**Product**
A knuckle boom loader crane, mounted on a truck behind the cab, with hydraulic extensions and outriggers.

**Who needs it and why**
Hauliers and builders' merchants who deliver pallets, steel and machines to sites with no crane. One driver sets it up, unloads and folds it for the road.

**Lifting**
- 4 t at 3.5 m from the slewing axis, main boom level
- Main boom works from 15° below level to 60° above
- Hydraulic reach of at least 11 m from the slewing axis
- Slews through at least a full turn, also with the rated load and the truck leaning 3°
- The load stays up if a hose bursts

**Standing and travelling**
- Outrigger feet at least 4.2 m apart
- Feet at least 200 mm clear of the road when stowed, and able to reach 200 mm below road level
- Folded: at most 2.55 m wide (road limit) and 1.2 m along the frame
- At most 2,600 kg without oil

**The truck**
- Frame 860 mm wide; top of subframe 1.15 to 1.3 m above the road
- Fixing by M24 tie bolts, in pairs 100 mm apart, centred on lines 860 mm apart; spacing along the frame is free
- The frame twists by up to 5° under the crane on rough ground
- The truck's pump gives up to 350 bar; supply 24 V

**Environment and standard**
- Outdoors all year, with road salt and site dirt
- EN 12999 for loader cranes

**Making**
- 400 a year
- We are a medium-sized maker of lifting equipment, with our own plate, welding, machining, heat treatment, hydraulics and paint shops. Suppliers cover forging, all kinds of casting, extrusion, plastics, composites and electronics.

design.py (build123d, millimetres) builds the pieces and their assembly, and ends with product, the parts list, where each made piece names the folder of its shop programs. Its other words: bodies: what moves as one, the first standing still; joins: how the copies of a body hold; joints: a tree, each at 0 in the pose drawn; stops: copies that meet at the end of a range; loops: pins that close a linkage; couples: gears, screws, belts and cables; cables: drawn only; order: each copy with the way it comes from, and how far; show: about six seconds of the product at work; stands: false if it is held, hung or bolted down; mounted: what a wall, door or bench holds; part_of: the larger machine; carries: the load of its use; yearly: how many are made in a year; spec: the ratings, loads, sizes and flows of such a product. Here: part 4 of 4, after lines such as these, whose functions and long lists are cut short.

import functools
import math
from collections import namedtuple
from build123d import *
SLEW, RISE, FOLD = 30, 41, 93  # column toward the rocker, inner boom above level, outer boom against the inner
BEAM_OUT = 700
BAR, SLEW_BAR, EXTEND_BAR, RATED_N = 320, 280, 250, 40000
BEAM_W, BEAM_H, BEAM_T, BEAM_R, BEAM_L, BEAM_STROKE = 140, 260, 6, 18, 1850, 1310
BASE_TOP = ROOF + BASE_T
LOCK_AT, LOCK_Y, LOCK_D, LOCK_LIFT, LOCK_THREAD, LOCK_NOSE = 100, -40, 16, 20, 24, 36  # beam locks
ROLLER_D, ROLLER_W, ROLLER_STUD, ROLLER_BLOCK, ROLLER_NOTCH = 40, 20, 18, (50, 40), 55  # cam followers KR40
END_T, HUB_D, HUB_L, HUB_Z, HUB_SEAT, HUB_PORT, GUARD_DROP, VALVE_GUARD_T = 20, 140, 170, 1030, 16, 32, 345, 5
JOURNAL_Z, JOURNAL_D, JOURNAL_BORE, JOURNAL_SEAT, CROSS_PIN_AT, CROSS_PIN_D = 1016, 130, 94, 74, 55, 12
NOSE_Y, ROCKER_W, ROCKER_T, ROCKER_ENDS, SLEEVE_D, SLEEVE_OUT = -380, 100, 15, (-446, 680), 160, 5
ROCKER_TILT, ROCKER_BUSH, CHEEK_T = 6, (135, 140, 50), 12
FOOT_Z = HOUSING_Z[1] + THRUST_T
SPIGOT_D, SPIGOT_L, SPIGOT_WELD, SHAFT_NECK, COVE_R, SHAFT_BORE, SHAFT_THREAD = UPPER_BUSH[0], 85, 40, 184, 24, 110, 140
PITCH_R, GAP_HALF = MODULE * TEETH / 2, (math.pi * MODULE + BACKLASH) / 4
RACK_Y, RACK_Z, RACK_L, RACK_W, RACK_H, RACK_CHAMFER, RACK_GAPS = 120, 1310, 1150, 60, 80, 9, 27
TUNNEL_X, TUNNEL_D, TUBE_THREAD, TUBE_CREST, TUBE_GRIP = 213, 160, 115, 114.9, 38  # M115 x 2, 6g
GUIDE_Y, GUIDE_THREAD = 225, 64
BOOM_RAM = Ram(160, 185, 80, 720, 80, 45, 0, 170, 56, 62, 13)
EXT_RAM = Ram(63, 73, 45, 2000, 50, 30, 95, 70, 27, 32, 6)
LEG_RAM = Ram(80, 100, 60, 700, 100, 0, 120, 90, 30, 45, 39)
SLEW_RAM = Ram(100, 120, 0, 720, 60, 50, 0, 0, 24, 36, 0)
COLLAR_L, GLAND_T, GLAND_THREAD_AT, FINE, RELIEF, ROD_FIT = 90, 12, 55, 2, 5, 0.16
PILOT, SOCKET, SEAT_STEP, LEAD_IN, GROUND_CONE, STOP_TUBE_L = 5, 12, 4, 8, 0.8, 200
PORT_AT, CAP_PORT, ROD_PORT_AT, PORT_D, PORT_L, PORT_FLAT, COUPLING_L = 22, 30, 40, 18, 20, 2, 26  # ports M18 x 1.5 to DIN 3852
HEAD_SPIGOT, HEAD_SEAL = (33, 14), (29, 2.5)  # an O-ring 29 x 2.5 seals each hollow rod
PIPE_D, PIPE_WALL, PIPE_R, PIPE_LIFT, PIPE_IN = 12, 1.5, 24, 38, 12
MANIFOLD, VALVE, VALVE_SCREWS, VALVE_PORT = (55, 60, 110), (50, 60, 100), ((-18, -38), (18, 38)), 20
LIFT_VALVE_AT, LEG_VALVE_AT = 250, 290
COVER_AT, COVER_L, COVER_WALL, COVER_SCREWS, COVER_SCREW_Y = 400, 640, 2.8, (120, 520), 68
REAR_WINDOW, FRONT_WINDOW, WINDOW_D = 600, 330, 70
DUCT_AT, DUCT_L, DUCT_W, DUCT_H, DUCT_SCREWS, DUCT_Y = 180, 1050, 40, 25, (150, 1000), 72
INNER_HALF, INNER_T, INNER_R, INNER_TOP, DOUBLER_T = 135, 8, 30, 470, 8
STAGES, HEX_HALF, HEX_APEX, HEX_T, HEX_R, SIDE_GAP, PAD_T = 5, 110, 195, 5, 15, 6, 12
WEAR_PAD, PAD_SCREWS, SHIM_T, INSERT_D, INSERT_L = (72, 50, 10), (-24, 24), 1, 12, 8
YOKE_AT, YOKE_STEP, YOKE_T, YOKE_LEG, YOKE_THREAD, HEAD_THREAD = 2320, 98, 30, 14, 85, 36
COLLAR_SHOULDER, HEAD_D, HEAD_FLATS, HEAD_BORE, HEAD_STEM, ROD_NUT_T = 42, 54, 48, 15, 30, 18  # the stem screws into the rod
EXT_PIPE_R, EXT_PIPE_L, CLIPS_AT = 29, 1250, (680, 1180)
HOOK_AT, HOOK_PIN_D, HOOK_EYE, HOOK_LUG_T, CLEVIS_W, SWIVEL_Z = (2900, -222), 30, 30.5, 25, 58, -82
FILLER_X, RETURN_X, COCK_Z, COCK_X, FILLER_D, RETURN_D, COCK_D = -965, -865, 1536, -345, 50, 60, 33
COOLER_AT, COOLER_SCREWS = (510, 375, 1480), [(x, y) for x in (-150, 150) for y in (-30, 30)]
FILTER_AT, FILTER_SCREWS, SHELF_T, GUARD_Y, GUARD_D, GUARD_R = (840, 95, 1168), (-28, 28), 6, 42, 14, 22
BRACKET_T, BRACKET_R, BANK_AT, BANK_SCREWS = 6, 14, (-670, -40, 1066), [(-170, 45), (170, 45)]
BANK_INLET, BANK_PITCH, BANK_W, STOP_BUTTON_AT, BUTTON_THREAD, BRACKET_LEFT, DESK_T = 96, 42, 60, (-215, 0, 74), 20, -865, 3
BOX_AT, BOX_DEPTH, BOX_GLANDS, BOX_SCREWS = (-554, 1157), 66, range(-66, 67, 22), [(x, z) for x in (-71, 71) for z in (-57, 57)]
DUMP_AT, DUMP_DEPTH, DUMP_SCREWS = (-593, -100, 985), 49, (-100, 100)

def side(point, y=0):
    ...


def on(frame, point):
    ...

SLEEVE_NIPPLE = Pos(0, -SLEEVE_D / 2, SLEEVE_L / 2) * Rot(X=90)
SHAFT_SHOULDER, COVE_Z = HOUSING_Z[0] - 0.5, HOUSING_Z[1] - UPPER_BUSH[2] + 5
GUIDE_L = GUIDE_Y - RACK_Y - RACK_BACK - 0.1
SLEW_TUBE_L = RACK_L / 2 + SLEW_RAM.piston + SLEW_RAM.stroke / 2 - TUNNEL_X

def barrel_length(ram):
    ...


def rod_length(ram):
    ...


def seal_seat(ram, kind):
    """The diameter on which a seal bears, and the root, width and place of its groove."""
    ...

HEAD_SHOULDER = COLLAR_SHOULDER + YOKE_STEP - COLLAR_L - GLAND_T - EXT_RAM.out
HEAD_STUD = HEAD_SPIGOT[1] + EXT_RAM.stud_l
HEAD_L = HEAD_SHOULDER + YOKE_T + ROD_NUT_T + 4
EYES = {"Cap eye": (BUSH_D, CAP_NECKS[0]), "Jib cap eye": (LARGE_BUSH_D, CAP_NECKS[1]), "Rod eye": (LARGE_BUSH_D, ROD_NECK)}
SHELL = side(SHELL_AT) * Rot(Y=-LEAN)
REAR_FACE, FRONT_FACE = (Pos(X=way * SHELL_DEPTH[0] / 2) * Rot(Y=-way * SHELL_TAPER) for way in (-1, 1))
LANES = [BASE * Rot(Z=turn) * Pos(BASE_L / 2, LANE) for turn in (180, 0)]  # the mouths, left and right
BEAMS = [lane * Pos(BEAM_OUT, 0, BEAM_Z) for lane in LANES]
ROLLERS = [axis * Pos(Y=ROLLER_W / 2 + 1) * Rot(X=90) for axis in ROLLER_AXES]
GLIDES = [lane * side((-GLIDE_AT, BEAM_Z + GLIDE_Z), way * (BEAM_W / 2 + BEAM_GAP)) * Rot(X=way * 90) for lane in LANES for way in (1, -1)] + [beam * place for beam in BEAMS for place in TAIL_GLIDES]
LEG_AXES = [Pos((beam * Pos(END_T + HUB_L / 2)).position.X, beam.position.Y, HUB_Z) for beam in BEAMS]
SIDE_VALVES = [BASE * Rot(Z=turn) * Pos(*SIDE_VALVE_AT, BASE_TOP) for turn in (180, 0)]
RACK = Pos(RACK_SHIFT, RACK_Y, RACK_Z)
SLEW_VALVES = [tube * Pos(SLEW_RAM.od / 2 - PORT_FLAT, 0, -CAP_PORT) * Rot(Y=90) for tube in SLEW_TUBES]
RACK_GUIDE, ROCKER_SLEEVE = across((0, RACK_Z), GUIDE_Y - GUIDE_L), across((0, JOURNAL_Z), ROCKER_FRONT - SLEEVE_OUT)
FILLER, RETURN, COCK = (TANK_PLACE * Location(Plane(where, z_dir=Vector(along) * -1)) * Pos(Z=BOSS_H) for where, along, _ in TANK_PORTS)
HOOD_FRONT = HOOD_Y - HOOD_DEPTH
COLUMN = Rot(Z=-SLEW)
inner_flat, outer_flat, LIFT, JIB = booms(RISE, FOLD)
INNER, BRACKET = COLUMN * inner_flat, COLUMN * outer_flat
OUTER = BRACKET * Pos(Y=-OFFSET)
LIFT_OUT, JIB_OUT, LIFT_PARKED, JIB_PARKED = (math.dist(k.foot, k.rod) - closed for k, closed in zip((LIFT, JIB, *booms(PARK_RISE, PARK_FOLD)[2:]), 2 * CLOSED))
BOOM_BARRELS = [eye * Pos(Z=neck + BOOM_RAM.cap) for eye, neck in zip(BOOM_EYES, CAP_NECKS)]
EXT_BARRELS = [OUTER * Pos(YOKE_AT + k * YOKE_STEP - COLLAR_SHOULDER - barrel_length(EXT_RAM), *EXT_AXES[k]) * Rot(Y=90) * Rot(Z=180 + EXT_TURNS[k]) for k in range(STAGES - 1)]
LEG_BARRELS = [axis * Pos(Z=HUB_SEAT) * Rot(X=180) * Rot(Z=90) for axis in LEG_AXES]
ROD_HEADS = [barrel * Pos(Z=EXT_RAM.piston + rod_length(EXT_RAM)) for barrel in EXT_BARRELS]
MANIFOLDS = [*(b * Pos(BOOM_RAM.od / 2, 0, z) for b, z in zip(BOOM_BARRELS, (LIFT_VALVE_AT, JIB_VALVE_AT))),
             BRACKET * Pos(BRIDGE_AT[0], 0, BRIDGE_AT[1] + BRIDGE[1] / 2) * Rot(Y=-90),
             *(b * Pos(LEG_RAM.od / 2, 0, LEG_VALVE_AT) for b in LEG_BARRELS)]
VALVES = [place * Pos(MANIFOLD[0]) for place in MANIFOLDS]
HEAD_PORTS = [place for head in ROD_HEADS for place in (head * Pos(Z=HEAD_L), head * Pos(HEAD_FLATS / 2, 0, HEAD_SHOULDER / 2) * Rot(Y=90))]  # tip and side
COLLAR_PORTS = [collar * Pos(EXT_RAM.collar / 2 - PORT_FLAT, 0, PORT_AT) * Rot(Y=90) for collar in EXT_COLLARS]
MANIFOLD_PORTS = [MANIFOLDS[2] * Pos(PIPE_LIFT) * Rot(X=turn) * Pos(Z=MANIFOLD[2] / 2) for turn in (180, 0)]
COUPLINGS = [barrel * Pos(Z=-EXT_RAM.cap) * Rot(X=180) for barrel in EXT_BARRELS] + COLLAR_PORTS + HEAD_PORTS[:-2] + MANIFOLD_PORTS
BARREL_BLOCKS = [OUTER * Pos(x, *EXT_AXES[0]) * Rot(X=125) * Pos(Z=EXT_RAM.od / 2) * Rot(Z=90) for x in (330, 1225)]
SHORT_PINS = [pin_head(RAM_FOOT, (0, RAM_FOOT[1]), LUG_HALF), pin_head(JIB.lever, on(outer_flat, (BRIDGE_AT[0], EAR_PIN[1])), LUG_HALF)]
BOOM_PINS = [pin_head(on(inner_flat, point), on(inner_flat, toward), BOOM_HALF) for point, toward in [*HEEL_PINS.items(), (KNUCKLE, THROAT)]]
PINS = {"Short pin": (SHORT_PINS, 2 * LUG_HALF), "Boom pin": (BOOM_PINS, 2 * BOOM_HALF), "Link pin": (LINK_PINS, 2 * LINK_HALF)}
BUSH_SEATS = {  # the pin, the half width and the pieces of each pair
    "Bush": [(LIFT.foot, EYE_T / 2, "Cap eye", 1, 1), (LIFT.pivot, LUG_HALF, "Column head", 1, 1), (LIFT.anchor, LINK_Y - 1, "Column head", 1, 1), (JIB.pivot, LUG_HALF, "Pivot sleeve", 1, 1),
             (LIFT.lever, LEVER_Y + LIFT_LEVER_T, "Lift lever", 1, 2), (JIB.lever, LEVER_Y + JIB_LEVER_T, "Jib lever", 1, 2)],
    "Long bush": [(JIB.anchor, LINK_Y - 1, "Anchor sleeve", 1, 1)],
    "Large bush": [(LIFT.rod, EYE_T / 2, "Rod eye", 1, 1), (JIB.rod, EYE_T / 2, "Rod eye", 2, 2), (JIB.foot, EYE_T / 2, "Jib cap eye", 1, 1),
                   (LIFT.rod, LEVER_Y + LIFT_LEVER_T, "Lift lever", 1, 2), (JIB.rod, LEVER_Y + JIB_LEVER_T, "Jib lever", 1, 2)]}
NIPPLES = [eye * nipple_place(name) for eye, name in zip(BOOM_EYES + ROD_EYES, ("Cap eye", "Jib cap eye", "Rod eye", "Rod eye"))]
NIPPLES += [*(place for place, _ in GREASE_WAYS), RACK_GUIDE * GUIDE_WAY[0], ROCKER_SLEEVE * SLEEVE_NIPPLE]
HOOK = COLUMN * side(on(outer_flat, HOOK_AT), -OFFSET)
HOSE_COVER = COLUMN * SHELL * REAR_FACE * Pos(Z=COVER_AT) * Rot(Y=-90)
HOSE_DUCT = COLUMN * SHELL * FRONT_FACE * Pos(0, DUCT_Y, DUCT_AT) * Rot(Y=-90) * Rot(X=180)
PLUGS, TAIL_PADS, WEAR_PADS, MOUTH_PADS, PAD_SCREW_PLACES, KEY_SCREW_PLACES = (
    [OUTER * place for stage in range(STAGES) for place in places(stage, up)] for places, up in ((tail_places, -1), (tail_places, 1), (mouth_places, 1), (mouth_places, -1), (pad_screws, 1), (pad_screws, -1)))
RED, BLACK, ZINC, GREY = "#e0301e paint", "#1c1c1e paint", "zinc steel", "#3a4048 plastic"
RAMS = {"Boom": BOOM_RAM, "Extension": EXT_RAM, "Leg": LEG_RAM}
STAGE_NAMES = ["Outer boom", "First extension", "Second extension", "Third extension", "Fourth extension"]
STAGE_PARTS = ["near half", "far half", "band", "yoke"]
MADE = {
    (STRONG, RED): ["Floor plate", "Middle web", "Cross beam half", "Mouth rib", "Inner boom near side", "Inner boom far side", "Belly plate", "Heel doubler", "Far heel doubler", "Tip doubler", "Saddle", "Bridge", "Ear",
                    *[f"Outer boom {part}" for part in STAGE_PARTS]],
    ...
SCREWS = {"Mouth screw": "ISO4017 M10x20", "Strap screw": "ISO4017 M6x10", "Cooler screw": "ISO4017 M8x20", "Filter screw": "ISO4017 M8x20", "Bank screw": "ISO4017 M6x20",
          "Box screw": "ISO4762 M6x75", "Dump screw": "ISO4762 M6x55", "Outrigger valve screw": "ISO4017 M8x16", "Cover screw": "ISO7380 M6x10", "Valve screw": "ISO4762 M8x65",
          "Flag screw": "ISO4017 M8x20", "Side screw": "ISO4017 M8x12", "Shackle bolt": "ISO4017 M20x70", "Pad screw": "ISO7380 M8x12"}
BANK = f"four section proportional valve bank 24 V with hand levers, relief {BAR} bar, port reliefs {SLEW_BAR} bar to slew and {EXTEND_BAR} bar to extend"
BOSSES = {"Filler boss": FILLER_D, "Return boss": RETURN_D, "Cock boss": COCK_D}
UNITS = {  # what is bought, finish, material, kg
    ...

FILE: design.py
    "Oil cooler": ("air oil cooler with fan 24 V 120 W and thermostat", BLACK, "aluminium", 16),
    "Pressure filter": ("pressure filter 420 bar G3/4", BLACK, "steel", 6),
    "Valve bank": (BANK, "#55585c paint", "cast iron", 28),
    "Stop button": ("emergency stop cartridge valve M20x1.5 with mushroom button", "#d81e1e plastic", "PC", 0.05),
    "Outrigger valve": ("three lever outrigger valve 350 bar", ZINC, "cast iron", 7),
    "Control box": ("crane controller 24 V IP67 with 15 A fuse, rated capacity limiter and supply socket", "#b4babf plastic", "PC", 1.5),
    "Dump valve": ("dump valve block 24 V with hand lever", "#9a9c8c paint", "aluminium", 5),
    "Holding valve": ("double counterbalance valve 350 bar with pressure sensor, flange mounted on O-rings", ZINC, "steel", 2.3),

    "Leg check valve": ("double piloted check valve 350 bar, flange mounted on O-rings", ZINC, "steel", 2.3),
    "Shackle": ("dee shackle 3.25 t", ZINC, "steel", 0.6),
    "Hook": ("clevis swivel hook 5.4 t with latch", RED, "steel", 5),
    "Swivel nut": ("clevis swivel hook 5.4 t with latch", ZINC, "steel", 0.3),
    "Hook latch": ("clevis swivel hook 5.4 t with latch", ZINC, "steel", 0.1),
    **{f"{name} {kind} seal": ("{} seal for {:g}, groove {:g} x {:g}".format(kind, *seal_seat(ram, kind)), "black rubber", "rubber NBR", 0.002 if kind == "wiper" else 0.008)
       for name, ram in {**RAMS, "Slew": SLEW_RAM}.items() for kind in ["piston", "gland", "rod", "wiper"][:4 if ram.rod else 1]},
}


def thread(male, d, start, end, pitch=FINE):
    start, end = ((0, 0, z) if isinstance(z, (int, float)) else z for z in (start, end))
    return {"male": male, "d": d, "pitch": pitch, "from": start, "to": end}


THREADS = {
    "Slew housing": [*(thread(False, TUBE_THREAD, (way * TUNNEL_X, RACK_Y, RACK_Z), (way * (TUNNEL_X - TUBE_GRIP - 4), RACK_Y, RACK_Z)) for way in (-1, 1)),
                     thread(False, GUIDE_THREAD, (0, GUIDE_Y, RACK_Z), (0, GUIDE_Y - 60, RACK_Z))],
    "Slew tube": [thread(True, TUBE_THREAD, SLEW_TUBE_L + TUBE_GRIP, SLEW_TUBE_L + RELIEF)],
    "Rack guide": [thread(True, GUIDE_THREAD, 28, GUIDE_L - RELIEF)],
    "Rack": [thread(False, SLEW_RAM.stud, (way * RACK_L / 2, 0, 0), (way * (RACK_L / 2 - SLEW_RAM.stud_l - 4), 0, 0)) for way in (-1, 1)],
    "Ball foot": [thread(True, LEG_RAM.stud, 105 + LEG_RAM.stud_l, 105 + RELIEF)],
    "Rod head": [thread(True, HEAD_STEM, -HEAD_STUD, 1 - HEAD_SPIGOT[1] - RELIEF), thread(True, HEAD_THREAD, HEAD_L, HEAD_SHOULDER + RELIEF)],
    "Pinion shaft": [thread(True, SHAFT_THREAD, SHAFT_SHOULDER - 24, SHAFT_SHOULDER - RELIEF)],
    "Shaft nut": [thread(False, SHAFT_THREAD, 0, 22)],
    "Oil cooler": [thread(False, 8, (x, y, 0), (x, y, 20), 1.25) for x, y in COOLER_SCREWS],
    "Pressure filter": [thread(False, 8, (x, 0, 0), (x, 0, -20), 1.25) for x in FILTER_SCREWS],
    "Collar nut": [thread(False, YOKE_THREAD, 0, 16)],
    "Rod nut": [thread(False, HEAD_THREAD, 0, ROD_NUT_T)],
    "Lock boss": [thread(False, LOCK_THREAD, 0, LOCK_THREAD)],
    "Lock body": [thread(True, LOCK_THREAD, 0, -LOCK_NOSE)],
    "Grease nipple": [thread(True, 6, 0, -6, 1)],
    "Pad insert": [thread(False, 8, 0, INSERT_L, 1.25), thread(True, INSERT_D, INSERT_L, 0, 1.5)],
    **{name: [thread(False, d, 0, -22)] for name, d in BOSSES.items()},
    **{name: [thread(True, PORT_D, 0, -12, 1.5)] for name in ("Pipe coupling", "Sealing plug", "Slew valve")},
    "Valve bank": [thread(False, BUTTON_THREAD, STOP_BUTTON_AT, (STOP_BUTTON_AT[0] + 16, *STOP_BUTTON_AT[1:]), 1.5)],
    "Stop button": [thread(True, BUTTON_THREAD, 0, -12, 1.5)],
    "Roller": [thread(True, ROLLER_STUD, 0, -36, 1.5)],
    **{name: [thread(True, d, 0, -22)] for name, d in (("Filler cap", FILLER_D), ("Return filter", RETURN_D), ("Suction cock", COCK_D))},
    "Shackle": [thread(False, 20, (0, 10, 0), (0, 36, 0), 2.5)],
    **{f"{name} piston": [thread(True, ram.stud, ram.piston + ram.stud_l, ram.piston + RELIEF)] for name, ram in {**RAMS, "Slew": SLEW_RAM}.items()},
    **{f"{name} gland": [thread(True, ram.thread, GLAND_THREAD_AT + 2, COLLAR_L - RELIEF)] for name, ram in RAMS.items()},
    "Boom barrel": [thread(False, BOOM_RAM.thread, barrel_length(BOOM_RAM) + COLLAR_L, barrel_length(BOOM_RAM) + GLAND_THREAD_AT + RELIEF)],
    "Leg collar": [thread(False, LEG_RAM.thread, COLLAR_L, GLAND_THREAD_AT + RELIEF)],
    "Extension collar": [thread(False, EXT_RAM.thread, COLLAR_L, GLAND_THREAD_AT + RELIEF), thread(True, YOKE_THREAD, COLLAR_L, COLLAR_SHOULDER + RELIEF)],
    "Boom rod": [thread(False, BOOM_RAM.stud, 0, BOOM_RAM.stud_l + 4)],
    **{f"{name} rod": [thread(False, ram.stud, 0, ram.stud_l + 4), thread(False, stem, rod_length(ram) - sunk, rod_length(ram) - sunk - ram.stud_l - 4)]
       for name, ram, stem, sunk in (("Leg", LEG_RAM, LEG_RAM.stud, 0), ("Extension", EXT_RAM, HEAD_STEM, HEAD_SPIGOT[1]))},
}
pieces = {name: {"folder": name.lower().replace(" ", "_"), "material": material, "finish": finish} for (material, finish), names in MADE.items() for name in names}
pieces |= {name: {"bought": size} for name, size in SCREWS.items()}
pieces |= {name: {"bought": what, "finish": finish, "material": material, "grams": 1000 * kg} | ({"flexible": True} if name.endswith(("circlip", "guide ring", "Hook clip")) else {}) for name, (what, finish, material, kg) in UNITS.items()}
for name, threads in THREADS.items():
    pieces[name]["threads"] = threads


def c(names, *numbers):
    """Copies: c("Ear, Bush", 1, 2) is Ear-1, Ear-2, Bush-1 and Bush-2."""
    return [f"{name}-{n}" for name in names.split(", ") for n in numbers or [1]]


def pair(n):
    return 2 * n - 1, 2 * n


def world(frame, *point):
    return tuple((frame * Pos(*point)).position)


def toward(frame, *way):
    return tuple((frame * Pos(*way)).position - frame.position)


def barrel_parts(name, n):
    return c(f"{name} barrel, {name} gland, {name} gland seal, {name} rod seal, {name} wiper seal", n) + c(f"{name} collar", n) * bool(RAMS[name].collar)


def rod_parts(name, n):
    return c(f"{name} rod, {name} piston, {name} piston seal, {name} guide ring", n)


def valve_parts(n):
    """Of the lift, the jib, the extensions and the two legs."""
    manifolds, valves = c("Manifold", 1, 2) + c("Extension manifold") + c("Manifold", 3, 4), c("Holding valve", 1, 2, 3) + c("Leg check valve", 1, 2)
    return [manifolds[n - 1], valves[n - 1], *c("Valve screw", *pair(n))]


def pin_parts(name, n):
    return c(name, n) + c("Pin flag, Flag screw, Pin circlip", n + {"Short pin": 0, "Boom pin": len(SHORT_PINS), "Link pin": len(SHORT_PINS + BOOM_PINS)}[name])


def head_fittings(n):
    """In the tip and the side of a rod head."""
    return c("Pipe coupling", *pair(n + 4)) if n < STAGES - 1 else c("Sealing plug", 1, 2)


def screws_of(n):
    """The numbers of a wear pad's screws and inserts, and of the screws of the mouth key below it."""
    return pair(n), pair(n + len(WEAR_PADS))


def stage_parts(k):
    parts = [f"{STAGE_NAMES[k]} {part}-1" for part in STAGE_PARTS]
    if k:
        parts += c("Wear plug, Tail key", *pair(k)) + c(f"{STAGE_NAMES[k]} pad", 3, 4) + rod_parts("Extension", k) + c("Rod head, Rod head seal, Rod nut, Feed tube, Feed tube seal", k) + head_fittings(k)
    if k < STAGES - 1:
        n = k + 1
        parts += c(f"{STAGE_NAMES[n]} pad", 1, 2) + c("Wear pad, Pad shim, Mouth key, Pipe clip", *pair(n))
        parts += [copy for upper, lower in map(screws_of, pair(n)) for copy in c("Pad insert, Pad screw", *upper) + c("Pad screw", *lower)]
        parts += barrel_parts("Extension", n) + c("Extension cap, Feed pipe, Collar nut", n) + c("Pipe coupling", n, n + 4)
    return parts


SIDES, TAIL_GLIDE_NUMBERS = {"left": 1, "right": 2}, {1: (5, 6, 7), 2: (8, 9, 10)}
STAGE_BODIES = [name.lower() for name in STAGE_NAMES]
bodies = {  # the hardened sleeves turn freely on their pins; each is counted with its pin
    "base": c("Floor plate"),
    "rocker": c("Rocker sole, Rocker sleeve") + c("Rocker cheek, Rocker bush", 1, 2) + c("Grease nipple", 9),
    "rack": c("Rack") + c("Slew piston, Slew piston seal, Slew guide ring", 1, 2),
    **{f"{hand} beam": c("Outrigger beam, End plate, Beam handle, Leg hub, Valve guard, Leg cap pipe, Leg rod pipe, Beam block, Tail plate", n) + c("Bulkhead", *pair(n)) + c("Roller block, Roller", n + 2)
       + c("Beam glide", *TAIL_GLIDE_NUMBERS[n]) + barrel_parts("Leg", n) + valve_parts(n + 3) for hand, n in SIDES.items()},
    **{f"{hand} leg": rod_parts("Leg", n) + c("Ball foot", n) for hand, n in SIDES.items()},
    **{f"{hand} lock": c("Lock pin", n) for hand, n in SIDES.items()},
    "column": c("Pinion shaft, Shaft nut, Column foot, Column near half, Column far half, Column head, Parking rest, Hose guide, Hose cover, Hose duct") + pin_parts("Short pin", 1)
    + c("Cover screw", *range(1, 7)) + c("Grommet", 1, 2) + c("Bush", 3, 4, 5, 6),
    "lift barrel": barrel_parts("Boom", 1) + c("Cap eye, Boom cap, Lift cap pipe, Lift rod pipe") + valve_parts(1) + c("Bush", 1, 2) + c("Grease nipple"),
    "lift rod": rod_parts("Boom", 1) + c("Rod eye") + c("Large bush", 1, 2) + c("Grease nipple", 3),
    "lift link": c("Lift link", 1, 2) + c("Rod sleeve") + pin_parts("Link pin", 1) + pin_parts("Link pin", 2),
    "lift lever": c("Lift lever", 1, 2) + c("Lever sleeve") + c("Bush", 9, 10) + c("Large bush", 7, 8),
    "inner boom": c("Inner boom near side, Inner boom far side, Belly plate, Heel doubler, Far heel doubler, Anchor sleeve, Lifting lug, Shackle, Shackle bolt, Foot sleeve")
    + c("Tip doubler, Long bush, Foot spacer, Lever washer", 1, 2) + [copy for n in range(1, 5) for copy in pin_parts("Boom pin", n)],
    "jib barrel": barrel_parts("Boom", 2) + c("Jib cap eye") + c("Boom cap, Grease nipple", 2) + c("Jib pipe", 1, 2) + valve_parts(2) + c("Large bush", 5, 6),
    "jib rod": rod_parts("Boom", 2) + c("Rod eye", 2) + c("Large bush", 3, 4) + c("Grease nipple", 4),
    "jib link": c("Jib link", 1, 2) + c("Rod sleeve", 2) + pin_parts("Link pin", 3) + pin_parts("Link pin", 4),
    "jib lever": c("Jib lever", 1, 2) + c("Lever sleeve", 2) + c("Bush", 11, 12) + c("Large bush", 9, 10),
    **{body: stage_parts(k) for k, body in enumerate(STAGE_BODIES)},
    "hook": c("Hook, Hook latch, Swivel nut, Hook pin, Hook clip"),
}
bodies["outer boom"] += c("Saddle, Bridge, Pivot sleeve, Boom rest, Parking pin") + c("Ear, Clamp block, Barrel block, Side screw", 1, 2) + c("Keel stud", 1, 2, 3)
bodies["outer boom"] += pin_parts("Short pin", 2) + c("Bush", 7, 8) + valve_parts(3) + c("Pipe coupling", 15, 16)
bodies["first extension"] += c("Stop tube")
bodies["fourth extension"] += c("Tip gusset, Hook lug")


def join(how, first, *others):
    return [[first, other, how] for copies in others for other in copies]


def chain(how, copies):
    return [[a, b, how] for a, b in zip(copies, copies[1:])]


joins = [  # steel is MAG welded and the tank's bosses are spun in; the feed tubes are brazed by torch, not soldered
    *join("weld", "Floor plate-1", c("Middle web"), c("Cross beam half, Roller block", 1, 2)),
    *join("weld", "Cross beam half-1", c("Middle web, Slew housing, Top tie, Bottom tie, Filter shelf, Bank bracket, Dump bracket"), c("Tank stand", 1, 2)),
    *join("weld", "Cross beam half-2", c("Cross beam half, Top tie, Cooler arm"), c("Base foot", 1, 2, 3, 4), c("Tank stand", 1, 2)), *join("weld", "Slew housing-1", c("Top tie, Bottom tie")),
    *join("weld", "Tank tray-1", c("Tank stand", 1, 2)), *join("weld", "Cooler arm-1", c("Cooler tray")), *join("weld", "Filter shelf-1", c("High guard, Low guard")),
    *join("weld", "Bank bracket-1", c("Lever desk")), *join("weld", "Oil tank-1", c(", ".join(BOSSES))),
    *join("press", "Slew housing-1", c("Upper bush, Lower bush, Journal, Cross pin")), *join("clamp", "Slew housing-1", c("Slew seal")), *join("glue", "Cross beam half-1", c("Type plate")),
    *join("weld", "Rocker sole-1", c("Rocker cheek", 1, 2)), *join("weld", "Rocker sleeve-1", c("Rocker cheek", 1, 2)), *join("press", "Rocker sleeve-1", c("Rocker bush", 1, 2)),
    *join("press", "Column foot-1", c("Pinion shaft")), *join("weld", "Column foot-1", c("Pinion shaft, Column near half, Column far half")), *join("weld", "Column head-1", c("Column near half, Column far half")),
    *join("weld", "Column near half-1", c("Column far half, Parking rest, Hose guide")), *join("weld", "Column far half-1", c("Hose guide")),
    *join("weld", "Inner boom near side-1", c("Inner boom far side, Belly plate, Heel doubler, Tip doubler, Anchor sleeve")), *join("weld", "Lifting lug-1", c("Belly plate, Inner boom near side, Inner boom far side")),
    *join("weld", "Inner boom far side-1", c("Belly plate, Far heel doubler, Anchor sleeve"), c("Tip doubler", 2)), *join("weld", "Anchor sleeve-1", c("Tip doubler", 1, 2)),
    *chain("weld", c("Parking pin, Outer boom far half, Saddle, Bridge, Extension manifold")), *join("weld", "Bridge-1", c("Ear", 1, 2)), *join("weld", "Pivot sleeve-1", c("Ear", 1, 2)),
    *join("weld", "Outer boom near half-1", c("Boom rest"), c("Clamp block", 1, 2), c("Keel stud", 1, 2, 3)), *join("weld", "Extension barrel-1", c("Barrel block", 1, 2)), *join("glue", "Extension rod-1", c("Stop tube")),
    *join("weld", "Tip gusset-1", c("Fourth extension yoke, Fourth extension far half, Fourth extension band")), *join("weld", "Fourth extension band-1", c("Hook lug")),
    *join("weld", "Lever sleeve-1", c("Lift lever", 1, 2)), *join("weld", "Lever sleeve-2", c("Jib lever", 1, 2)),
    *chain("weld", c("Boom cap, Lift cap pipe, Manifold, Lift rod pipe, Boom barrel")), *chain("weld", ["Boom cap-2", "Jib pipe-2", "Manifold-2", "Jib pipe-1", "Boom barrel-2"]),
    *[[*pin_parts(name, n + 1)[:2], "weld"] for name, (places, _) in PINS.items() for n in range(len(places))],
]
for n in (1, 2):
    joins += chain("weld", c("Slew tube, Slew cap", n)) + chain("weld", [f"{list(EYES)[n - 1]}-1", *c("Boom cap, Boom barrel, Manifold", n)]) + chain("weld", c("Boom rod, Rod eye", n))
    joins += join("weld", f"Base gusset-{n}", c("Slew housing, Top tie"), c("Cross beam half", 2))
    joins += join("weld", f"Cross beam half-{n}", c("Lock boss, Mouth rib", n)) + chain("weld", c("Tail plate", n) + c("Roller block", n + 2))
    joins += chain("weld", c("Outrigger beam, End plate, Leg hub, Leg barrel, Leg collar, Leg rod pipe", n) + c("Manifold", n + 2) + c("Leg cap pipe, Leg hub, Valve guard", n))
    joins += join("weld", f"Outrigger beam-{n}", c("Beam block, Tail plate", n), c("Bulkhead", *pair(n))) + chain("weld", c("End plate, Beam handle", n)) + join("weld", f"Leg barrel-{n}", c("Manifold", n + 2))
    joins += join("press", f"Outrigger beam-{n}", c("Beam glide", *TAIL_GLIDE_NUMBERS[n])) + [[f"Cross beam half-{n}", f"Beam glide-{2 * n - 1}", "press"], ["Middle web-1", f"Beam glide-{2 * n}", "press"]]
for stage in STAGE_NAMES:
    joins += join("weld", f"{stage} near half-1", c(f"{stage} far half, {stage} band, {stage} yoke")) + join("weld", f"{stage} far half-1", c(f"{stage} band, {stage} yoke"))
for stage in STAGE_NAMES[:-1]:
    joins += chain("weld", c(f"{stage} band, {stage} yoke"))
for n in range(1, STAGES):
    joins += chain("weld", c("Extension cap, Extension barrel, Extension collar", n)) + chain("solder", c("Rod head, Feed tube", n))
    joins += join("clamp", f"Extension barrel-{n}", c("Pipe clip", *pair(n))) + chain("crimp", c("Pipe coupling, Feed pipe", n))  # the nut swages the cutting ring onto the pipe
    joins += [[f"{STAGE_NAMES[n]} {half} half-1", f"{piece}-{k}", how] for half, k in zip(("near", "far"), pair(n)) for piece, how in (("Tail key", "weld"), ("Wear plug", "press"))]

for name, seats in BUSH_SEATS.items():
    joins += [[f"{name}-{n}", copy, "press"] for n, copy in enumerate([copy for _, _, piece, *both in seats for copy in c(piece, *both)], 1)]

# ---- Motion
RAISE = toward(COLUMN, 0, -1, 0)
SLEW_END = math.degrees(SLEW_RAM.stroke / 2 / PITCH_R)


def hinge(name, base, moves, point, **more):
    return {"name": name, "type": "hinge", "on": base, "moves": moves, "at": world(COLUMN, point[0], 0, point[1]), "axis": RAISE, **more}


def slide(name, base, moves, frame, low, high, **more):
    return {"name": name, "type": "slide", "on": base, "moves": moves, "at": world(frame, 0, 0, 0), "axis": toward(frame, 0, 0, 1), "range": [low, high], **more}


def sealed(name, n):  # a ram stands on the oil that its seals and its holding valve shut in, not on the seal's friction
    return c(f"{name} piston seal, {name} barrel", n)


def end_stops(joint, low, first, high, second):
    return [{"joint": joint, "at": low, "between": first}, {"joint": joint, "at": high, "between": second}]


joints = [
    {"name": "slew", "type": "hinge", "on": "base", "moves": "column", "at": (0, 0, FOOT_Z), "axis": (0, 0, 1), "range": [SLEW - SLEW_END, SLEW + SLEW_END],
     "holds_by": c("Slew piston seal, Slew tube")},
    {"name": "rack", "type": "slide", "on": "base", "moves": "rack", "at": world(RACK, 0, 0, 0), "axis": (1, 0, 0)},
    {"name": "rocker", "type": "hinge", "on": "base", "moves": "rocker", "at": (0, NOSE_Y, JOURNAL_Z), "axis": (0, 1, 0), "range": [-ROCKER_TILT, ROCKER_TILT], "holds_by": "load"},
    hinge("hook", "fourth extension", "hook", on(outer_flat, HOOK_AT), slack=True, holds_by="load") | {"at": world(HOOK, 0, 0, 0)},
]
stops = [{"joint": "slew", "at": SLEW + way * SLEW_END, "between": c("Slew piston, Slew cap", n)} for way, n in ((1, 1), (-1, 2))]
stops += [{"joint": "rocker", "at": way * ROCKER_TILT, "between": c("Rocker sole, Slew housing")} for way in (-1, 1)]
loops = []
PARKING = {"slew": SLEW, "jib ram": JIB_PARKED - JIB_OUT}
for n, (name, base, boom, k, out, low, after) in enumerate([("lift", "column", "inner boom", LIFT, LIFT_OUT, LIFT_PARKED, PARKING), ("jib", "inner boom", "outer boom", JIB, JIB_OUT, 0, {})], 1):
    joints += [hinge(name, base, boom, k.pivot), hinge(f"{name} barrel", base, f"{name} barrel", k.foot), hinge(f"{name} link", base, f"{name} link", k.anchor), hinge(f"{name} lever", boom, f"{name} lever", k.lever),
               slide(f"{name} ram", f"{name} barrel", f"{name} rod", BOOM_BARRELS[n - 1], low - out, BOOM_RAM.stroke - out, after=after, holds_by=sealed("Boom", n))]
    loops += [{"between": [f"{name} link", f"{name} {other}"], "at": world(COLUMN, k.rod[0], 0, k.rod[1]), "axis": RAISE} for other in ("lever", "rod")]
    stops += end_stops(f"{name} ram", low - out, c("Parking pin, Parking rest") if low else c("Boom piston, Boom cap", n), BOOM_RAM.stroke - out, c("Boom piston, Boom gland", n))
for n in range(1, STAGES):
    stroke, stop = (EXT_RAM.stroke - STOP_TUBE_L, "Stop tube") if n == 1 else (EXT_RAM.stroke, "Extension piston")
    joints.append(slide(f"extend {n}", *STAGE_BODIES[n - 1:n + 1], EXT_BARRELS[n - 1], 0, stroke, holds_by=sealed("Extension", n)))
    stops += end_stops(f"extend {n}", 0, c("Extension piston, Extension cap", n), stroke, c(f"{stop}, Extension gland", n))
for hand, n in SIDES.items():
    joints += [slide(f"{hand} lock", "base", f"{hand} lock", LANES[n - 1] * Pos(-LOCK_AT, LOCK_Y, BASE_TOP), 0, LOCK_LIFT, holds_by=c("Lock pin, Lock body", n)),
               slide(f"{hand} beam", "base", f"{hand} beam", BEAMS[n - 1] * Rot(Y=90), -BEAM_OUT, BEAM_STROKE - BEAM_OUT, after={f"{hand} lock": LOCK_LIFT}),
               slide(f"{hand} leg", f"{hand} beam", f"{hand} leg", LEG_BARRELS[n - 1], 0, LEG_RAM.stroke, holds_by=sealed("Leg", n))]
    stops += [{"joint": f"{hand} lock", "at": lift, "between": c("Lock pin, Lock body", n)} for lift in (0, LOCK_LIFT)]
    stops += end_stops(f"{hand} beam", -BEAM_OUT, c("End plate, Cross beam half", n), BEAM_STROKE - BEAM_OUT, c("Beam block, Mouth block", n))
    stops += end_stops(f"{hand} leg", 0, c("Leg piston, Leg hub", n), LEG_RAM.stroke, c("Leg piston, Leg gland", n))

# ---- Order of assembly
X, Y, Z = Vector(1, 0, 0), Vector(0, 1, 0), Vector(0, 0, 1)


def put(copies, way=None, travel=0, frame=Location()):
    return [{"put": copies} | ({"from": toward(frame, *way), "travel": travel} if way is not None else {})]


def worked_in(copies, frame, *moves):
    return [{"put": copies, "path": [toward(frame, *move) for move in moves]}]


def sprung(copies):
    return [{"put": [copy], "in_place": "opened"} for copy in copies]


def group(name, steps, *way):
    return [{"group": name, "steps": steps}, *put([f"@{name}"], *way)]


def bushes(piece, *numbers):
    """All the bushes of these copies, each from its own side."""
    seats = [(name, 2 * k + far + 1, far) for name, pairs in BUSH_SEATS.items() for k, (_, _, owner, *both) in enumerate(pairs) for far in (0, 1) if owner == piece and both[far] in (numbers or [1])]
    return [step for name, n, far in seats for step in put(c(name, n), Y if far else -Y, 90, COLUMN)]


def each(name, places, numbers, travel):
    """Each copy comes in along the z of its own place."""
    return [step for n in numbers for step in put(c(name, n), Z, travel, places[n - 1])]


def pin(name, n):
    """A pin with its flag, the flag's screw, and the circlip at its other end."""
    (shank, flag, screw, clip), (places, grip) = pin_parts(name, n), PINS[name]
    place = places[n - 1]
    return group(f"flagged {shank}", put([shank]) + put([flag], -Z, 20, place), -Z, grip + 20, place) + put([screw], -Z, 40, place) + sprung([clip])


def piston_steps(name, n):
    return put(c(f"{name} piston", n)) + sprung(c(f"{name} piston seal, {name} guide ring", n) + c("Feed tube seal", n) * (name == "Extension"))


def rod_steps(name, n, frame, front):
    """Gland and piston go on the rod from its tail, and the rod goes into its barrel."""
    length = rod_length(RAMS[name])
    steps = put(c(f"{name} rod", n)) + front + group(f"{name} gland {n}", put(c(f"{name} gland", n)) + sprung(c(f"{name} gland seal, {name} rod seal, {name} wiper seal", n)), -Z, length + 20, frame)
    steps += put(c("Stop tube"), -Z, STOP_TUBE_L + 20, frame) * ((name, n) == ("Extension", 1)) + group(f"{name} piston {n}", piston_steps(name, n), -Z, 100, frame)
    return group(f"{name} rod {n}", steps, Z, length + 200, frame)


def pipe_steps(n, cap_pipe, rod_pipe):
    frame = MANIFOLDS[n - 1]
    return group(f"pipes {n}", put(valve_parts(n)[:1]) + put([cap_pipe], -Z, 60, frame) + put([rod_pipe], Z, 60, frame), X, 80, frame)


def valve_steps(n):
    _, valve, *screws = valve_parts(n)
    return put([valve], X, 60, MANIFOLDS[n - 1]) + put(screws, X, 80, MANIFOLDS[n - 1])


def boom_ram(n, cap_pipe, rod_pipe):
    frame, eye = BOOM_BARRELS[n - 1], list(EYES)[n - 1]
    return [*put(c("Boom barrel", n)), *put(c("Boom cap", n), -Z, 60, frame), *put(c(eye), -Z, 60, frame), *pipe_steps(n, cap_pipe, rod_pipe),
            *rod_steps("Boom", n, frame, put(c("Rod eye", n), Z, 60, frame)), *bushes(eye), *bushes("Rod eye", n), *put(c("Grease nipple", n, n + 2), X, 20, frame), *valve_steps(n)]


def extension_ram(n):
    frame = EXT_BARRELS[n - 1]
    head = group(f"rod head {n}", put(c("Rod head", n)) + put(c("Feed tube", n), Z, 2300, frame) + sprung(c("Rod head seal", n)), Z, 2300, frame)
    return [*put(c("Extension barrel", n)), *put(c("Extension collar", n), Z, 60, frame), *put(c("Pipe clip", *pair(n)), -Z, 1300, frame), *put(c("Extension cap", n), -Z, 60, frame),
            *each("Pipe coupling", COUPLINGS, [n], 40), *put(c("Feed pipe", n), -Z, 1400, frame), *each("Barrel block", BARREL_BLOCKS, (1, 2), 30) * (n == 1), *rod_steps("Extension", n, frame, head)]


def outrigger(n):
    beam, leg = BEAMS[n - 1], LEG_BARRELS[n - 1]
    steps = [*put(c("Outrigger beam", n)), *put(c("Bulkhead", 2 * n - 1), X, 800, beam), *put(c("Bulkhead", 2 * n), -X, 600, beam), *put(c("Tail plate", n), -X, 50, beam),
             *put(c("Roller block", n + 2), -X, 50, beam), *put(c("Beam block", n), Z, 50), *put(c("End plate", n), X, 50, beam), *put(c("Leg hub", n), X, 50, beam), *put(c("Beam handle", n), X, 200, beam),
             *put(c("Leg barrel", n), Z, 200, leg), *put(c("Leg collar", n), Z, 60, leg), *pipe_steps(n + 3, f"Leg cap pipe-{n}", f"Leg rod pipe-{n}"), *put(c("Valve guard", n), X, 30, beam),
             *each("Roller", ROLLERS, [n + 2], 60), *each("Beam glide", GLIDES, TAIL_GLIDE_NUMBERS[n], 20), *rod_steps("Leg", n, leg, put(c("Ball foot", n), Z, 80, leg)), *valve_steps(n + 3)]
    return [*group(f"outrigger {n}", steps, X, 1300, beam), *worked_in(c("Mouth block", n), beam, X * 120, Z * 100), *put(c("Mouth screw", *pair(n)), Z, 40),
            *put(c("Lock body, Lock pin", n), Z, 80), *worked_in(c("Roller", n), beam, Y * -38, Z * -80)]


def hexagon_steps(k):
    near, far, band, yoke = ([f"{STAGE_NAMES[k]} {part}-1"] for part in STAGE_PARTS)
    return put(near) + put(far, Y, 150, OUTER) + put(band, -Z, 400, OUTER) + put(yoke, Z, 100, OUTER)


def extension(k):
    """It slides in with its plugs, and with the pads that the stage outside it then holds."""
    steps = hexagon_steps(k) + (put(c("Tip gusset"), Z, 300, OUTER) + put(c("Hook lug"), -Z, 60, OUTER) if k == STAGES - 1 else [])
    steps += each("Tail key", TAIL_PADS, pair(k), 30) + each("Wear plug", PLUGS, pair(k), 30)
    screws = []
    for way, n in enumerate(pair(k), 1):
        (upper, lower), above, below = screws_of(n), WEAR_PADS[n - 1], MOUTH_PADS[n - 1]
        steps += put(c(f"{STAGE_NAMES[k]} pad", way + 2), Z, 30, TAIL_PADS[n - 1]) + put(c(f"{STAGE_NAMES[k]} pad", way), Z, 30, below) + put(c("Mouth key", n), Z, 30, below)
        steps += put(c("Wear pad", n), Z, 30, above) + put(c("Pad insert", *upper), Z, 30, above) + put(c("Pad shim", n), Z, 30, above)
        screws += put(c("Pad screw", *upper), Z, 40, above) + put(c("Pad screw", *lower), Z, 40, below)
    return group(STAGE_BODIES[k], steps, X, 2900, OUTER) + screws


def lever(n, name):
    return put(c("Lever sleeve", n)) + put(c(name, 1), -Y, 60, COLUMN) + put(c(name, 2), Y, 60, COLUMN) + bushes(name, 1, 2)


base_steps = [
    *put(c("Floor plate")), *put(c("Middle web"), Z, 50), *put(c("Cross beam half", 1), -Y, 200), *put(c("Cross beam half", 2), Y, 200), *put(c("Base foot", 1, 2, 3, 4), Y, 50), *put(c("Lock boss, Mouth rib", 1, 2), Z, 120), *put(c("Slew housing"), -Y, 100),
    *put(c("Top tie"), Y, 200), *put(c("Bottom tie"), -Z, 50), *put(c("Base gusset", 1, 2), Y, 400), *put(c("Roller block", 1, 2), -Z, 60),
    *put(c("Tank stand", 1, 2) + c("Cooler arm"), Z, 50), *put(c("Tank tray, Cooler tray"), Z, 50), *put(c("Filter shelf, Bank bracket, Dump bracket"), -Y, 400), *put(c("High guard, Low guard"), Z, 200), *put(c("Lever desk"), -X, 50),
    *each("Beam glide", GLIDES, (1, 2, 3, 4), 20), *put(c("Upper bush"), Z, 100), *put(c("Lower bush"), -Z, 110), *put(c("Slew seal"), Z, 50), *put(c("Type plate"), -Y, 20),
    *group("rocker", put(c("Rocker sole")) + put(c("Rocker cheek", 1, 2), Z, 50) + put(c("Rocker sleeve"), -Y, 130) + put(c("Rocker bush", 1), -Y, 60) + put(c("Rocker bush", 2), Y, 60), -Y, 200),
    *put(c("Journal"), -Y, 220), *put(c("Cross pin"), -Z, 70),
    *put(c("Rack guide"), Y, 100), *put(c("Rack"), X, 1700),
    *[step for n, way in ((1, -X), (2, X)) for step in group(f"slew piston {n}", piston_steps("Slew", n), way, 600)
      + group(f"slew tube {n}", put(c("Slew tube", n)) + put(c("Slew cap", n), way, 60), way, 950)],
    *each("Slew valve", SLEW_VALVES, (1, 2), 30), *each("Grease nipple", NIPPLES, range(5, 10), 20), *outrigger(1), *outrigger(2),
]
column_steps = [
    *put(c("Column foot")), *put(c("Pinion shaft"), -Z, 120), *put(c("Column near half"), Z, 60, COLUMN * SHELL), *put(c("Column far half"), Y, 150, COLUMN), *put(c("Column head"), Z, 60, COLUMN * SHELL),
    *put(c("Parking rest"), -Y, 60, COLUMN), *put(c("Hose guide"), -X, 60, COLUMN), *bushes("Column head"), *sprung(c("Grommet", 1, 2)), *put(c("Hose cover"), Z, 80, HOSE_COVER), *put(c("Cover screw", 1, 2, 3, 4), Z, 80, HOSE_COVER),
    *put(c("Hose duct"), Z, 60, HOSE_DUCT), *put(c("Cover screw", 5, 6), Z, 60, HOSE_DUCT),
]
inner_steps = [
    *put(c("Inner boom near side")), *put(c("Belly plate"), Y, 280, INNER), *put(c("Inner boom far side"), Y, 150, INNER), *put(c("Heel doubler, Tip doubler", 1), -Y, 40, INNER),
    *put(c("Far heel doubler") + c("Tip doubler", 2), Y, 40, INNER), *put(c("Anchor sleeve"), Y, 340, INNER), *bushes("Anchor sleeve"),
    *put(c("Lifting lug"), -X, 300, INNER), *put(c("Shackle"), Z, 150), *put(c("Shackle bolt"), -Y, 150, INNER),
    *group("lift lever", lever(1, "Lift lever"), -Z, 300, INNER), *put(c("Lever washer", 1, 2), -Z, 300, INNER), *pin("Boom pin", 2),
    *group("jib cylinder", boom_ram(2, "Jib pipe-2", "Jib pipe-1") + put(c("Foot sleeve"), -Y, 270, INNER) + put(c("Foot spacer", 1), -Y, 100, INNER) + put(c("Foot spacer", 2), Y, 100, INNER), -Z, 400, INNER),
    *pin("Boom pin", 3),
]
outer_steps = [
    *hexagon_steps(0), *put(c("Saddle"), Y, 40, OUTER), *put(c("Bridge"), Y, 40, OUTER), *put(c("Ear", 1, 2), Y, 280, OUTER), *put(c("Pivot sleeve"), Y, 280, OUTER), *put(c("Extension manifold"), Z, 150, OUTER),
    *put(c("Boom rest, Parking pin") + c("Keel stud", 1, 2, 3), -Z, 80, OUTER), *put(c("Clamp block", 1, 2), -Y, 40, OUTER), *bushes("Pivot sleeve"), *valve_steps(3),
    *put(c("Side screw", 1), -Y, 40, OUTER), *put(c("Side screw", 2), Y, 40, OUTER),
    *[step for k in range(1, STAGES) for step in extension(k)],
    *[step for n in range(1, STAGES) for step in put(c("Collar nut, Rod nut", n), X, 200, EXT_BARRELS[n - 1])  # the nuts are turned on as the threads reach them
      + group(f"extension cylinder {n}", extension_ram(n), -X, 2900, OUTER)],
    *[step for n in (9, 11, 13) for step in worked_in(c("Pipe coupling", n), COUPLINGS[n - 1], Z * 16, X * 200)],  # those in the rods' tips come in sideways, between the yokes
    *each("Pipe coupling", COUPLINGS, (5, 6, 7, 8, 10, 12, 14, 15, 16), 20), *each("Sealing plug", HEAD_PORTS[-2:], (1, 2), 20),
    *group("jib lever", lever(2, "Jib lever"), -Z, 300, OUTER), *pin("Short pin", 2),
]
order = [
    *base_steps,
    *put(c("Outrigger valve", 1), -X, 300), *put(c("Outrigger valve", 2), Z, 300), *put(c("Outrigger valve screw", 1, 2, 3, 4), Z, 30),
    *group("tank", put(c("Oil tank")) + put(c("Filler boss, Return boss"), Z, 30) + put(c("Cock boss"), X, 30), Z, 100),
    *put(c("Tank strap"), Z, 800), *put(c("Strap screw", 1, 2), Z, 40), *put(c("Filler cap, Return filter"), Z, 50), *put(c("Suction cock"), X, 50),
    *put(c("Oil cooler"), Z, 100), *put(c("Cooler screw", 1, 2, 3, 4), -Z, 40), *put(c("Pressure filter"), -Z, 350), *put(c("Filter screw", 1, 2), Z, 30),
    *worked_in(c("Valve bank"), Location(), Z * 170, Y * -300), *put(c("Bank screw", 1, 2), Z, 300), *put(c("Stop button"), -X, 30), *put(c("Valve cover"), -Y, 250),
    *put(c("Dump valve"), -Y, 100), *put(c("Dump screw", 1, 2), -Y, 80), *put(c("Control box"), -Y, 60), *put(c("Box screw", 1, 2, 3, 4), -Y, 100),
    *group("column", column_steps, Z, 1500), *put(c("Shaft nut"), -Z, 50),
    *group("inner boom", inner_steps, Z, 500), *pin("Boom pin", 1),
    *group("lift cylinder", boom_ram(1, "Lift cap pipe-1", "Lift rod pipe-1"), X, 300, COLUMN), *pin("Short pin", 1),
    *put(c("Rod sleeve", 1), -Y, 340, COLUMN), *put(c("Lift link", 1), -Y, 80, COLUMN), *put(c("Lift link", 2), Y, 80, COLUMN), *pin("Link pin", 1), *pin("Link pin", 2),
    *group("outer boom", outer_steps, X, 500, INNER), *pin("Boom pin", 4),
    *put(c("Rod sleeve", 2), Y, 340, COLUMN), *put(c("Jib link", 1, 2), -Z, 600, OUTER), *pin("Link pin", 4), *pin("Link pin", 3),
    *put(c("Hook, Hook latch, Swivel nut"), -Z, 150), *put(c("Hook pin"), Y, 100, COLUMN), *sprung(c("Hook clip")),
]

# ---- Hoses and cables
# The truck's pump draws from the suction cock and feeds the pressure filter. Crimped ends, clamps and the slack loops at the beams are left out
STEEL_LINE = "stainless steel"


def via(body, frame, *points):
    return [(body, Vector(world(frame, *point))) for point in points]


def fixed(*points):
    return via("base", Location(), *points)


def line(d, *runs, finish="black rubber"):
    owners, points = zip(*(station for run in runs for station in run))
    ways = [(b - a).normalized() for a, b in zip(points[:1] + points, points[1:] + points[-1:])]
    return {"d": d, "finish": finish, "through": [[body, tuple(point), tuple(way)] for body, point, way in zip(owners, points, ways)]}


def bank_port(section, k):
    x, z = 60 * k - 30, BANK_INLET + BANK_PITCH * (section - 0.5)
    return via("base", Pos(BANK_AT), (x, BANK_W / 2, z), (x + 10, 65, z - 8))


def slew_valve(n, pilot=False):
    way = 1 - 2 * n
    return via("base", SLEW_VALVES[n], *([(-100, way * 45, 18), (-85, way * 17, 18)] if pilot else [(-150, 0, 17), (-120, 0, 17)]))


def sensor(body, n):
    return via(body, VALVES[n], *[(VALVE[0] / 2, VALVE[1] / 3, -VALVE[2] / 2 - z) for z in (70, 40)])


def coupling(body, place):
    return via(body, place, (0, 0, COUPLING_L + 16), (0, 0, COUPLING_L))


def nipple(body, n, way, k):
    z = VALVE_PORT * (2 * k - 1)
    return via(body, VALVES[n], (VALVE[0] / 2, way * 70, z), (VALVE[0] / 2, way * 45, z))

def gland(k):
    return via("base", side(BOX_AT, HOOD_FRONT), (BOX_GLANDS[k], -30, -100), (BOX_GLANDS[k], -30, -112))


def up_the_column(x, y):
    """Under the housing and up through the hollow shaft."""
    return fixed((-430, 110 + y, 1090), (-240, 30 + y, 905), (-110, y, 868), (x, y, 920)) + via("column", COLUMN, (x, y, FOOT_Z + SPIGOT_L))


def out_of_the_cover(y):
    return via("column", COLUMN * SHELL * REAR_FACE, (60, y, REAR_WINDOW - 70), (-25, y, REAR_WINDOW + 50), (-25, y, COVER_AT + COVER_L - 15))


def to_the_right(lift):
    return via("base", Pos(Z=lift), (-300, 205, 1222), (-60, 215, 1222), (150, 218, 1224), (215, 215, 1270), (260, 200, 1385), (800, 195, 1385))


TO_OUTRIGGERS = [[(-478, -120, 938), (-440, -112, 938), (-250, 140, 900), (-170, 145, 870), (300, 155, 875), (500, 162, 930), (1000, 162, 930), (1052, 162, 960), (1054, 200, 1100), (1054, 225, 1205), (1005, 249, 1225), (975, 253, 1222)],
                 [(-478, -140, 938), (-290, -60, 960), (-280, -20, 1250), (-285, 60, 1410), (-290, 430, 1300), (-440, 480, 1255), (-680, 480, 1250), (-720, 420, 1250), (-745, 409, 1250)]]
round_the_cover = fixed((-470, -180, 1020), (-410, -130, 1020), (-405, 0, 1040))
cables = [
    line(26, fixed((745, 95, 1133), (690, 95, 1133), (541, 95, 1107), (422, 95, 999), (200, 115, 878), (-165, 115, 878), (-230, 100, 920), (-400, -110, 975), (-478, -125, 985))),  # filter to dump valve
    line(20, fixed((-478, -125, 1015), (-420, -60, 1040), (-440, 115, 1095), (-520, 135, 1092), (-660, 110, 1110)), bank_port(0, 0)[::-1]),  # on to the bank
    line(20, fixed((-478, -140, 965), (-400, -70, 1000), (-420, 115, 1130), (-510, 135, 1133), (-600, 110, 1135)), bank_port(0, 1)[::-1]),  # dump valve to the return line
    line(26, bank_port(0, 1), fixed((-560, 160, 1205), (-437, 182, 1210), (-320, 240, 1222), (-160, 385, 1325), (20, 402, 1360), (190, 402, 1450), (260, 398, 1505), (333, 398, 1505))),  # back through the cooler
    line(26, fixed((333, 350, 1505), (260, 350, 1505), (170, 335, 1440), (-250, 250, 1400), (-503, 186, 1402), (-655, 182, 1591), (-712, 188, 1799), (-718, 188, 2120), (-720, 196, 2215), (-728, 275, 2265)), via("base", RETURN, (115, -10, 24), (85, 0, 27))),
    line(10, bank_port(1, 0), fixed((-800, 35, 1250)), slew_valve(0), finish=STEEL_LINE),  # each slew line also pilots the other tube's valve open
    line(6, bank_port(1, 1), fixed((-800, 45, 1200), (-880, 32, 1235)), slew_valve(0, pilot=True), finish=STEEL_LINE),
    line(10, bank_port(1, 1), to_the_right(0), slew_valve(1), finish=STEEL_LINE),
    line(6, bank_port(1, 0), to_the_right(14), slew_valve(1, pilot=True), finish=STEEL_LINE),
    line(6, via("rocker", ROCKER_SLEEVE * SLEEVE_NIPPLE, (0, 0, 11), (0, 0, 45)), fixed((-29, -360, 1197), (-91, -260, 1240), (-158, -170, 1250), (-190, -60, 1305), (-178, -20, 1430))),  # greases the rocker from above
    line(7, gland(1), via("base", Pos(DUMP_AT), (-20, -75, 40), (-25, -72, 18))),
    line(7, gland(2), via("base", Pos(DUMP_AT), (48, -72, 25), (50, -72, 8))),
    line(7, gland(3), round_the_cover, fixed((-410, 75, 1120), (-465, 60, 1215), (-500, -30, 1225), (-535, -40, 1225))),
    line(7, gland(5), round_the_cover[:2], fixed((-380, -90, 1080), (-230, 0, 1400), (-100, 260, 1410), (300, 500, 1450), (526, 525, 1720))),  # fan
    line(7, gland(6), round_the_cover, up_the_column(-25, 0), via("column", COLUMN * SHELL * FRONT_FACE, (-40, 0, FRONT_WINDOW - 50), (25, 25, FRONT_WINDOW - 25)),  # the lift ram's sensor reads the whole load moment
         via("lift barrel", BOOM_BARRELS[0], (-40, 100, LIFT_VALVE_AT - 70), (110, 95, LIFT_VALVE_AT - 120)), sensor("lift barrel", 0)),
    line(7, gland(4), round_the_cover, up_the_column(25, 0), via("column", COLUMN * SHELL * FRONT_FACE, (-40, 0, FRONT_WINDOW), (25, 10, FRONT_WINDOW - 40), (20, 45, DUCT_AT - 40)),  # the jib ram's sensor
         via("column", HOSE_DUCT, (0, 0, 12), (DUCT_L, 0, 12)), via("column", COLUMN, (-238, DUCT_Y, 3040)), via("inner boom", INNER, (170, 80, 20), (260, 80, 170), (420, 100, 215), (660, 110, 205), (850, 108, 110), (950, 100, -10)), sensor("jib barrel", 1)),
]
for k in (0, 1):
    near, far, pair = 17 * k - 26, 17 * k + 9, 17 * k - 8.5
    cables += [
        line(16, bank_port(2, k), up_the_column(0, pair), via("column", COLUMN * SHELL * FRONT_FACE, (-50, pair, FRONT_WINDOW - 30), (20, pair + 10, FRONT_WINDOW)),
             via("lift barrel", BOOM_BARRELS[0], (-40, 102, LIFT_VALVE_AT + 2 * pair), (110, 105, LIFT_VALVE_AT + 2 * pair)), nipple("lift barrel", 0, 1, k)),
        line(16, bank_port(3, k), up_the_column(0, far + 17), out_of_the_cover(far), via("column", COLUMN, (-490, far, 2760), (-560, far + 20, 2850), (-600, far + 70, 2990)),
             via("inner boom", INNER, (-20, far + 40, 190), (355, -60, 215 + pair), (700, -108, 205 + pair), (887, -108, 141 + pair), (1040, -108, 20 + 2 * pair)), nipple("jib barrel", 1, -1, k)),
        line(16, bank_port(4, k), up_the_column(0, near - 17), out_of_the_cover(near), via("column", COLUMN, (-480, near, 2715), (-696, near, 2823), (-785, near, 2957), (-733, near, 3083)),
             via("inner boom", INNER, (-110, near, 250), (47, near + 30, 310), (270, near + 90, INNER_TOP + 8), (2060, near + 90, INNER_TOP + 8)), via("outer boom", BRACKET, (400, near + 60, 130), (700, 10 + pair, 190)), nipple("outer boom", 2, 1, k)),
    ]
    for route in TO_OUTRIGGERS:  # feed and return
        cables.append(line(10, via("base", Pos(Z=14 * k), *route), finish=STEEL_LINE))
    for (hand, n), way in zip(SIDES.items(), (-1, 1)):
        axis, drop, (x, y, _) = LEG_AXES[n - 1] * Pos(Z=-HUB_Z), 14 * k, SIDE_VALVES[n - 1].position
        cables.append(line(10, fixed((x, y + 35, BASE_TOP + 40 + drop), (x + way * 48, 455, BASE_TOP + 35 + drop), (x + way * 52, 530, BASE_TOP - 10 + drop), (x + way * 150, 530, BASE_TOP - 100 + drop)),
                           via(f"{hand} beam", axis, (-way * 250, 80, 960 + drop), (-way * 90, 85, 900 + drop), (-way * 56, 45, 830 + drop), (-way * 66, -40, 760 + 2 * drop)), nipple(f"{hand} beam", n + 2, way, 1 - k)))


def into_cap(body, n):
    length = barrel_length(EXT_RAM)
    return via(body, EXT_BARRELS[n], (88, 25, length + 70), (80, 25, length), (2 * EXT_PIPE_R, 0, length - 130), (2 * EXT_PIPE_R, 0, EXT_PIPE_L))


for place, x, last in zip(MANIFOLD_PORTS, (1560, 680), (into_cap("outer boom", 0)[-1:], via("outer boom", OUTER, (800, -92, 275), (2200, -125, 290)) + coupling("outer boom", COLLAR_PORTS[0]))):
    cables.append(line(PIPE_D, coupling("outer boom", place)[::-1], via("outer boom", OUTER, (x, 170, 158), (x, 90, 165), (x + 20, 0, 208), (x + 20, -70, 262)), last, finish=STEEL_LINE))
for n, (y, z) in enumerate([(-110, 345), (95, 425), (165, 335)]):  # each rod passes the oil on to the next cylinder
    body, x = STAGE_BODIES[n + 1], YOKE_AT + (n + 1) * YOKE_STEP
    cables += [line(PIPE_D, coupling(body, HEAD_PORTS[2 * n])[::-1], via(body, ROD_HEADS[n], (50, 0, HEAD_L + 35)), via(body, OUTER, (x + 80, y, z)), into_cap(body, n + 1), finish=STEEL_LINE),
               line(PIPE_D, coupling(body, HEAD_PORTS[2 * n + 1])[::-1], via(body, OUTER, (x - 20, y, z)), coupling(body, COLLAR_PORTS[n + 1]), finish=STEEL_LINE)]


def pose(slew, lift, jib, reach, hook):
    return {"slew": slew, "lift ram": lift, "jib ram": jib, "hook": hook} | {f"extend {n}": reach for n in range(1, STAGES)}


def push(ram):
    return round(BAR / 10 * math.pi * ram.bore**2 / 4, -3)


product = {
    "name": "Knuckle boom loader crane",
    "yearly": 400,
    "pieces": pieces,
    "bodies": bodies,
    "joins": joins,
    "joints": joints,
    "stops": stops,
    "loops": loops,
    "couples": [{"follows": "rack", "drive": "slew", "ratio": -math.radians(PITCH_R), "between": ["Rack-1", "Pinion shaft-1"]}],
    "order": order,
    "cables": cables,
    "show": [{"move": pose(SLEW, 0, 242, 0, -50), "seconds": 1.5}, {"move": pose(SLEW, -121, 289, 1000, -40), "seconds": 1.8},
             {"move": pose(-20, 0, 242, 1000, -50), "seconds": 1.4}, {"move": pose(0, 0, 0, 0, 0), "seconds": 1.5}],
    "carries": [{"on": ["Hook-1"], "newtons": RATED_N}],
    "stands": False,
    "mounted": c("Base foot", 1, 2, 3, 4) + c("Rocker sole"),  # by the truck builder's eight tie bolts; the rocker tilts as the truck's frame twists
    "part_of": "truck",
    "spec": {
        "grams": 2650000,
        "volts": 24,
        # Both moments are rated with the inner boom from 20 degrees down to 70 up and the outer boom folded 110 at most; beyond that the booms only park
        "work": [{"drive": "lift ram", "by": "fluid", "out": "lift", "travel": 120, "newtons": 160e6, "rated": push(BOOM_RAM)},
                 {"drive": "jib ram", "by": "fluid", "out": "jib", "travel": 160, "newtons": 110e6, "rated": push(BOOM_RAM)}],
        "loads": [*({"in": f"{name} barrel-1", "bar": BAR} for name in RAMS), {"in": "Slew tube-1", "bar": SLEW_BAR}],
        "flows": [{"of": "oil", "bar": EXTEND_BAR, "in": world(COLLAR_PORTS[1], 0, 0, 5), "out": world(HEAD_PORTS[3], 0, 0, 5), "open": {"extend 2": 0}, "bore": 6}],  # through a hollow rod to the next cylinder
    },
}
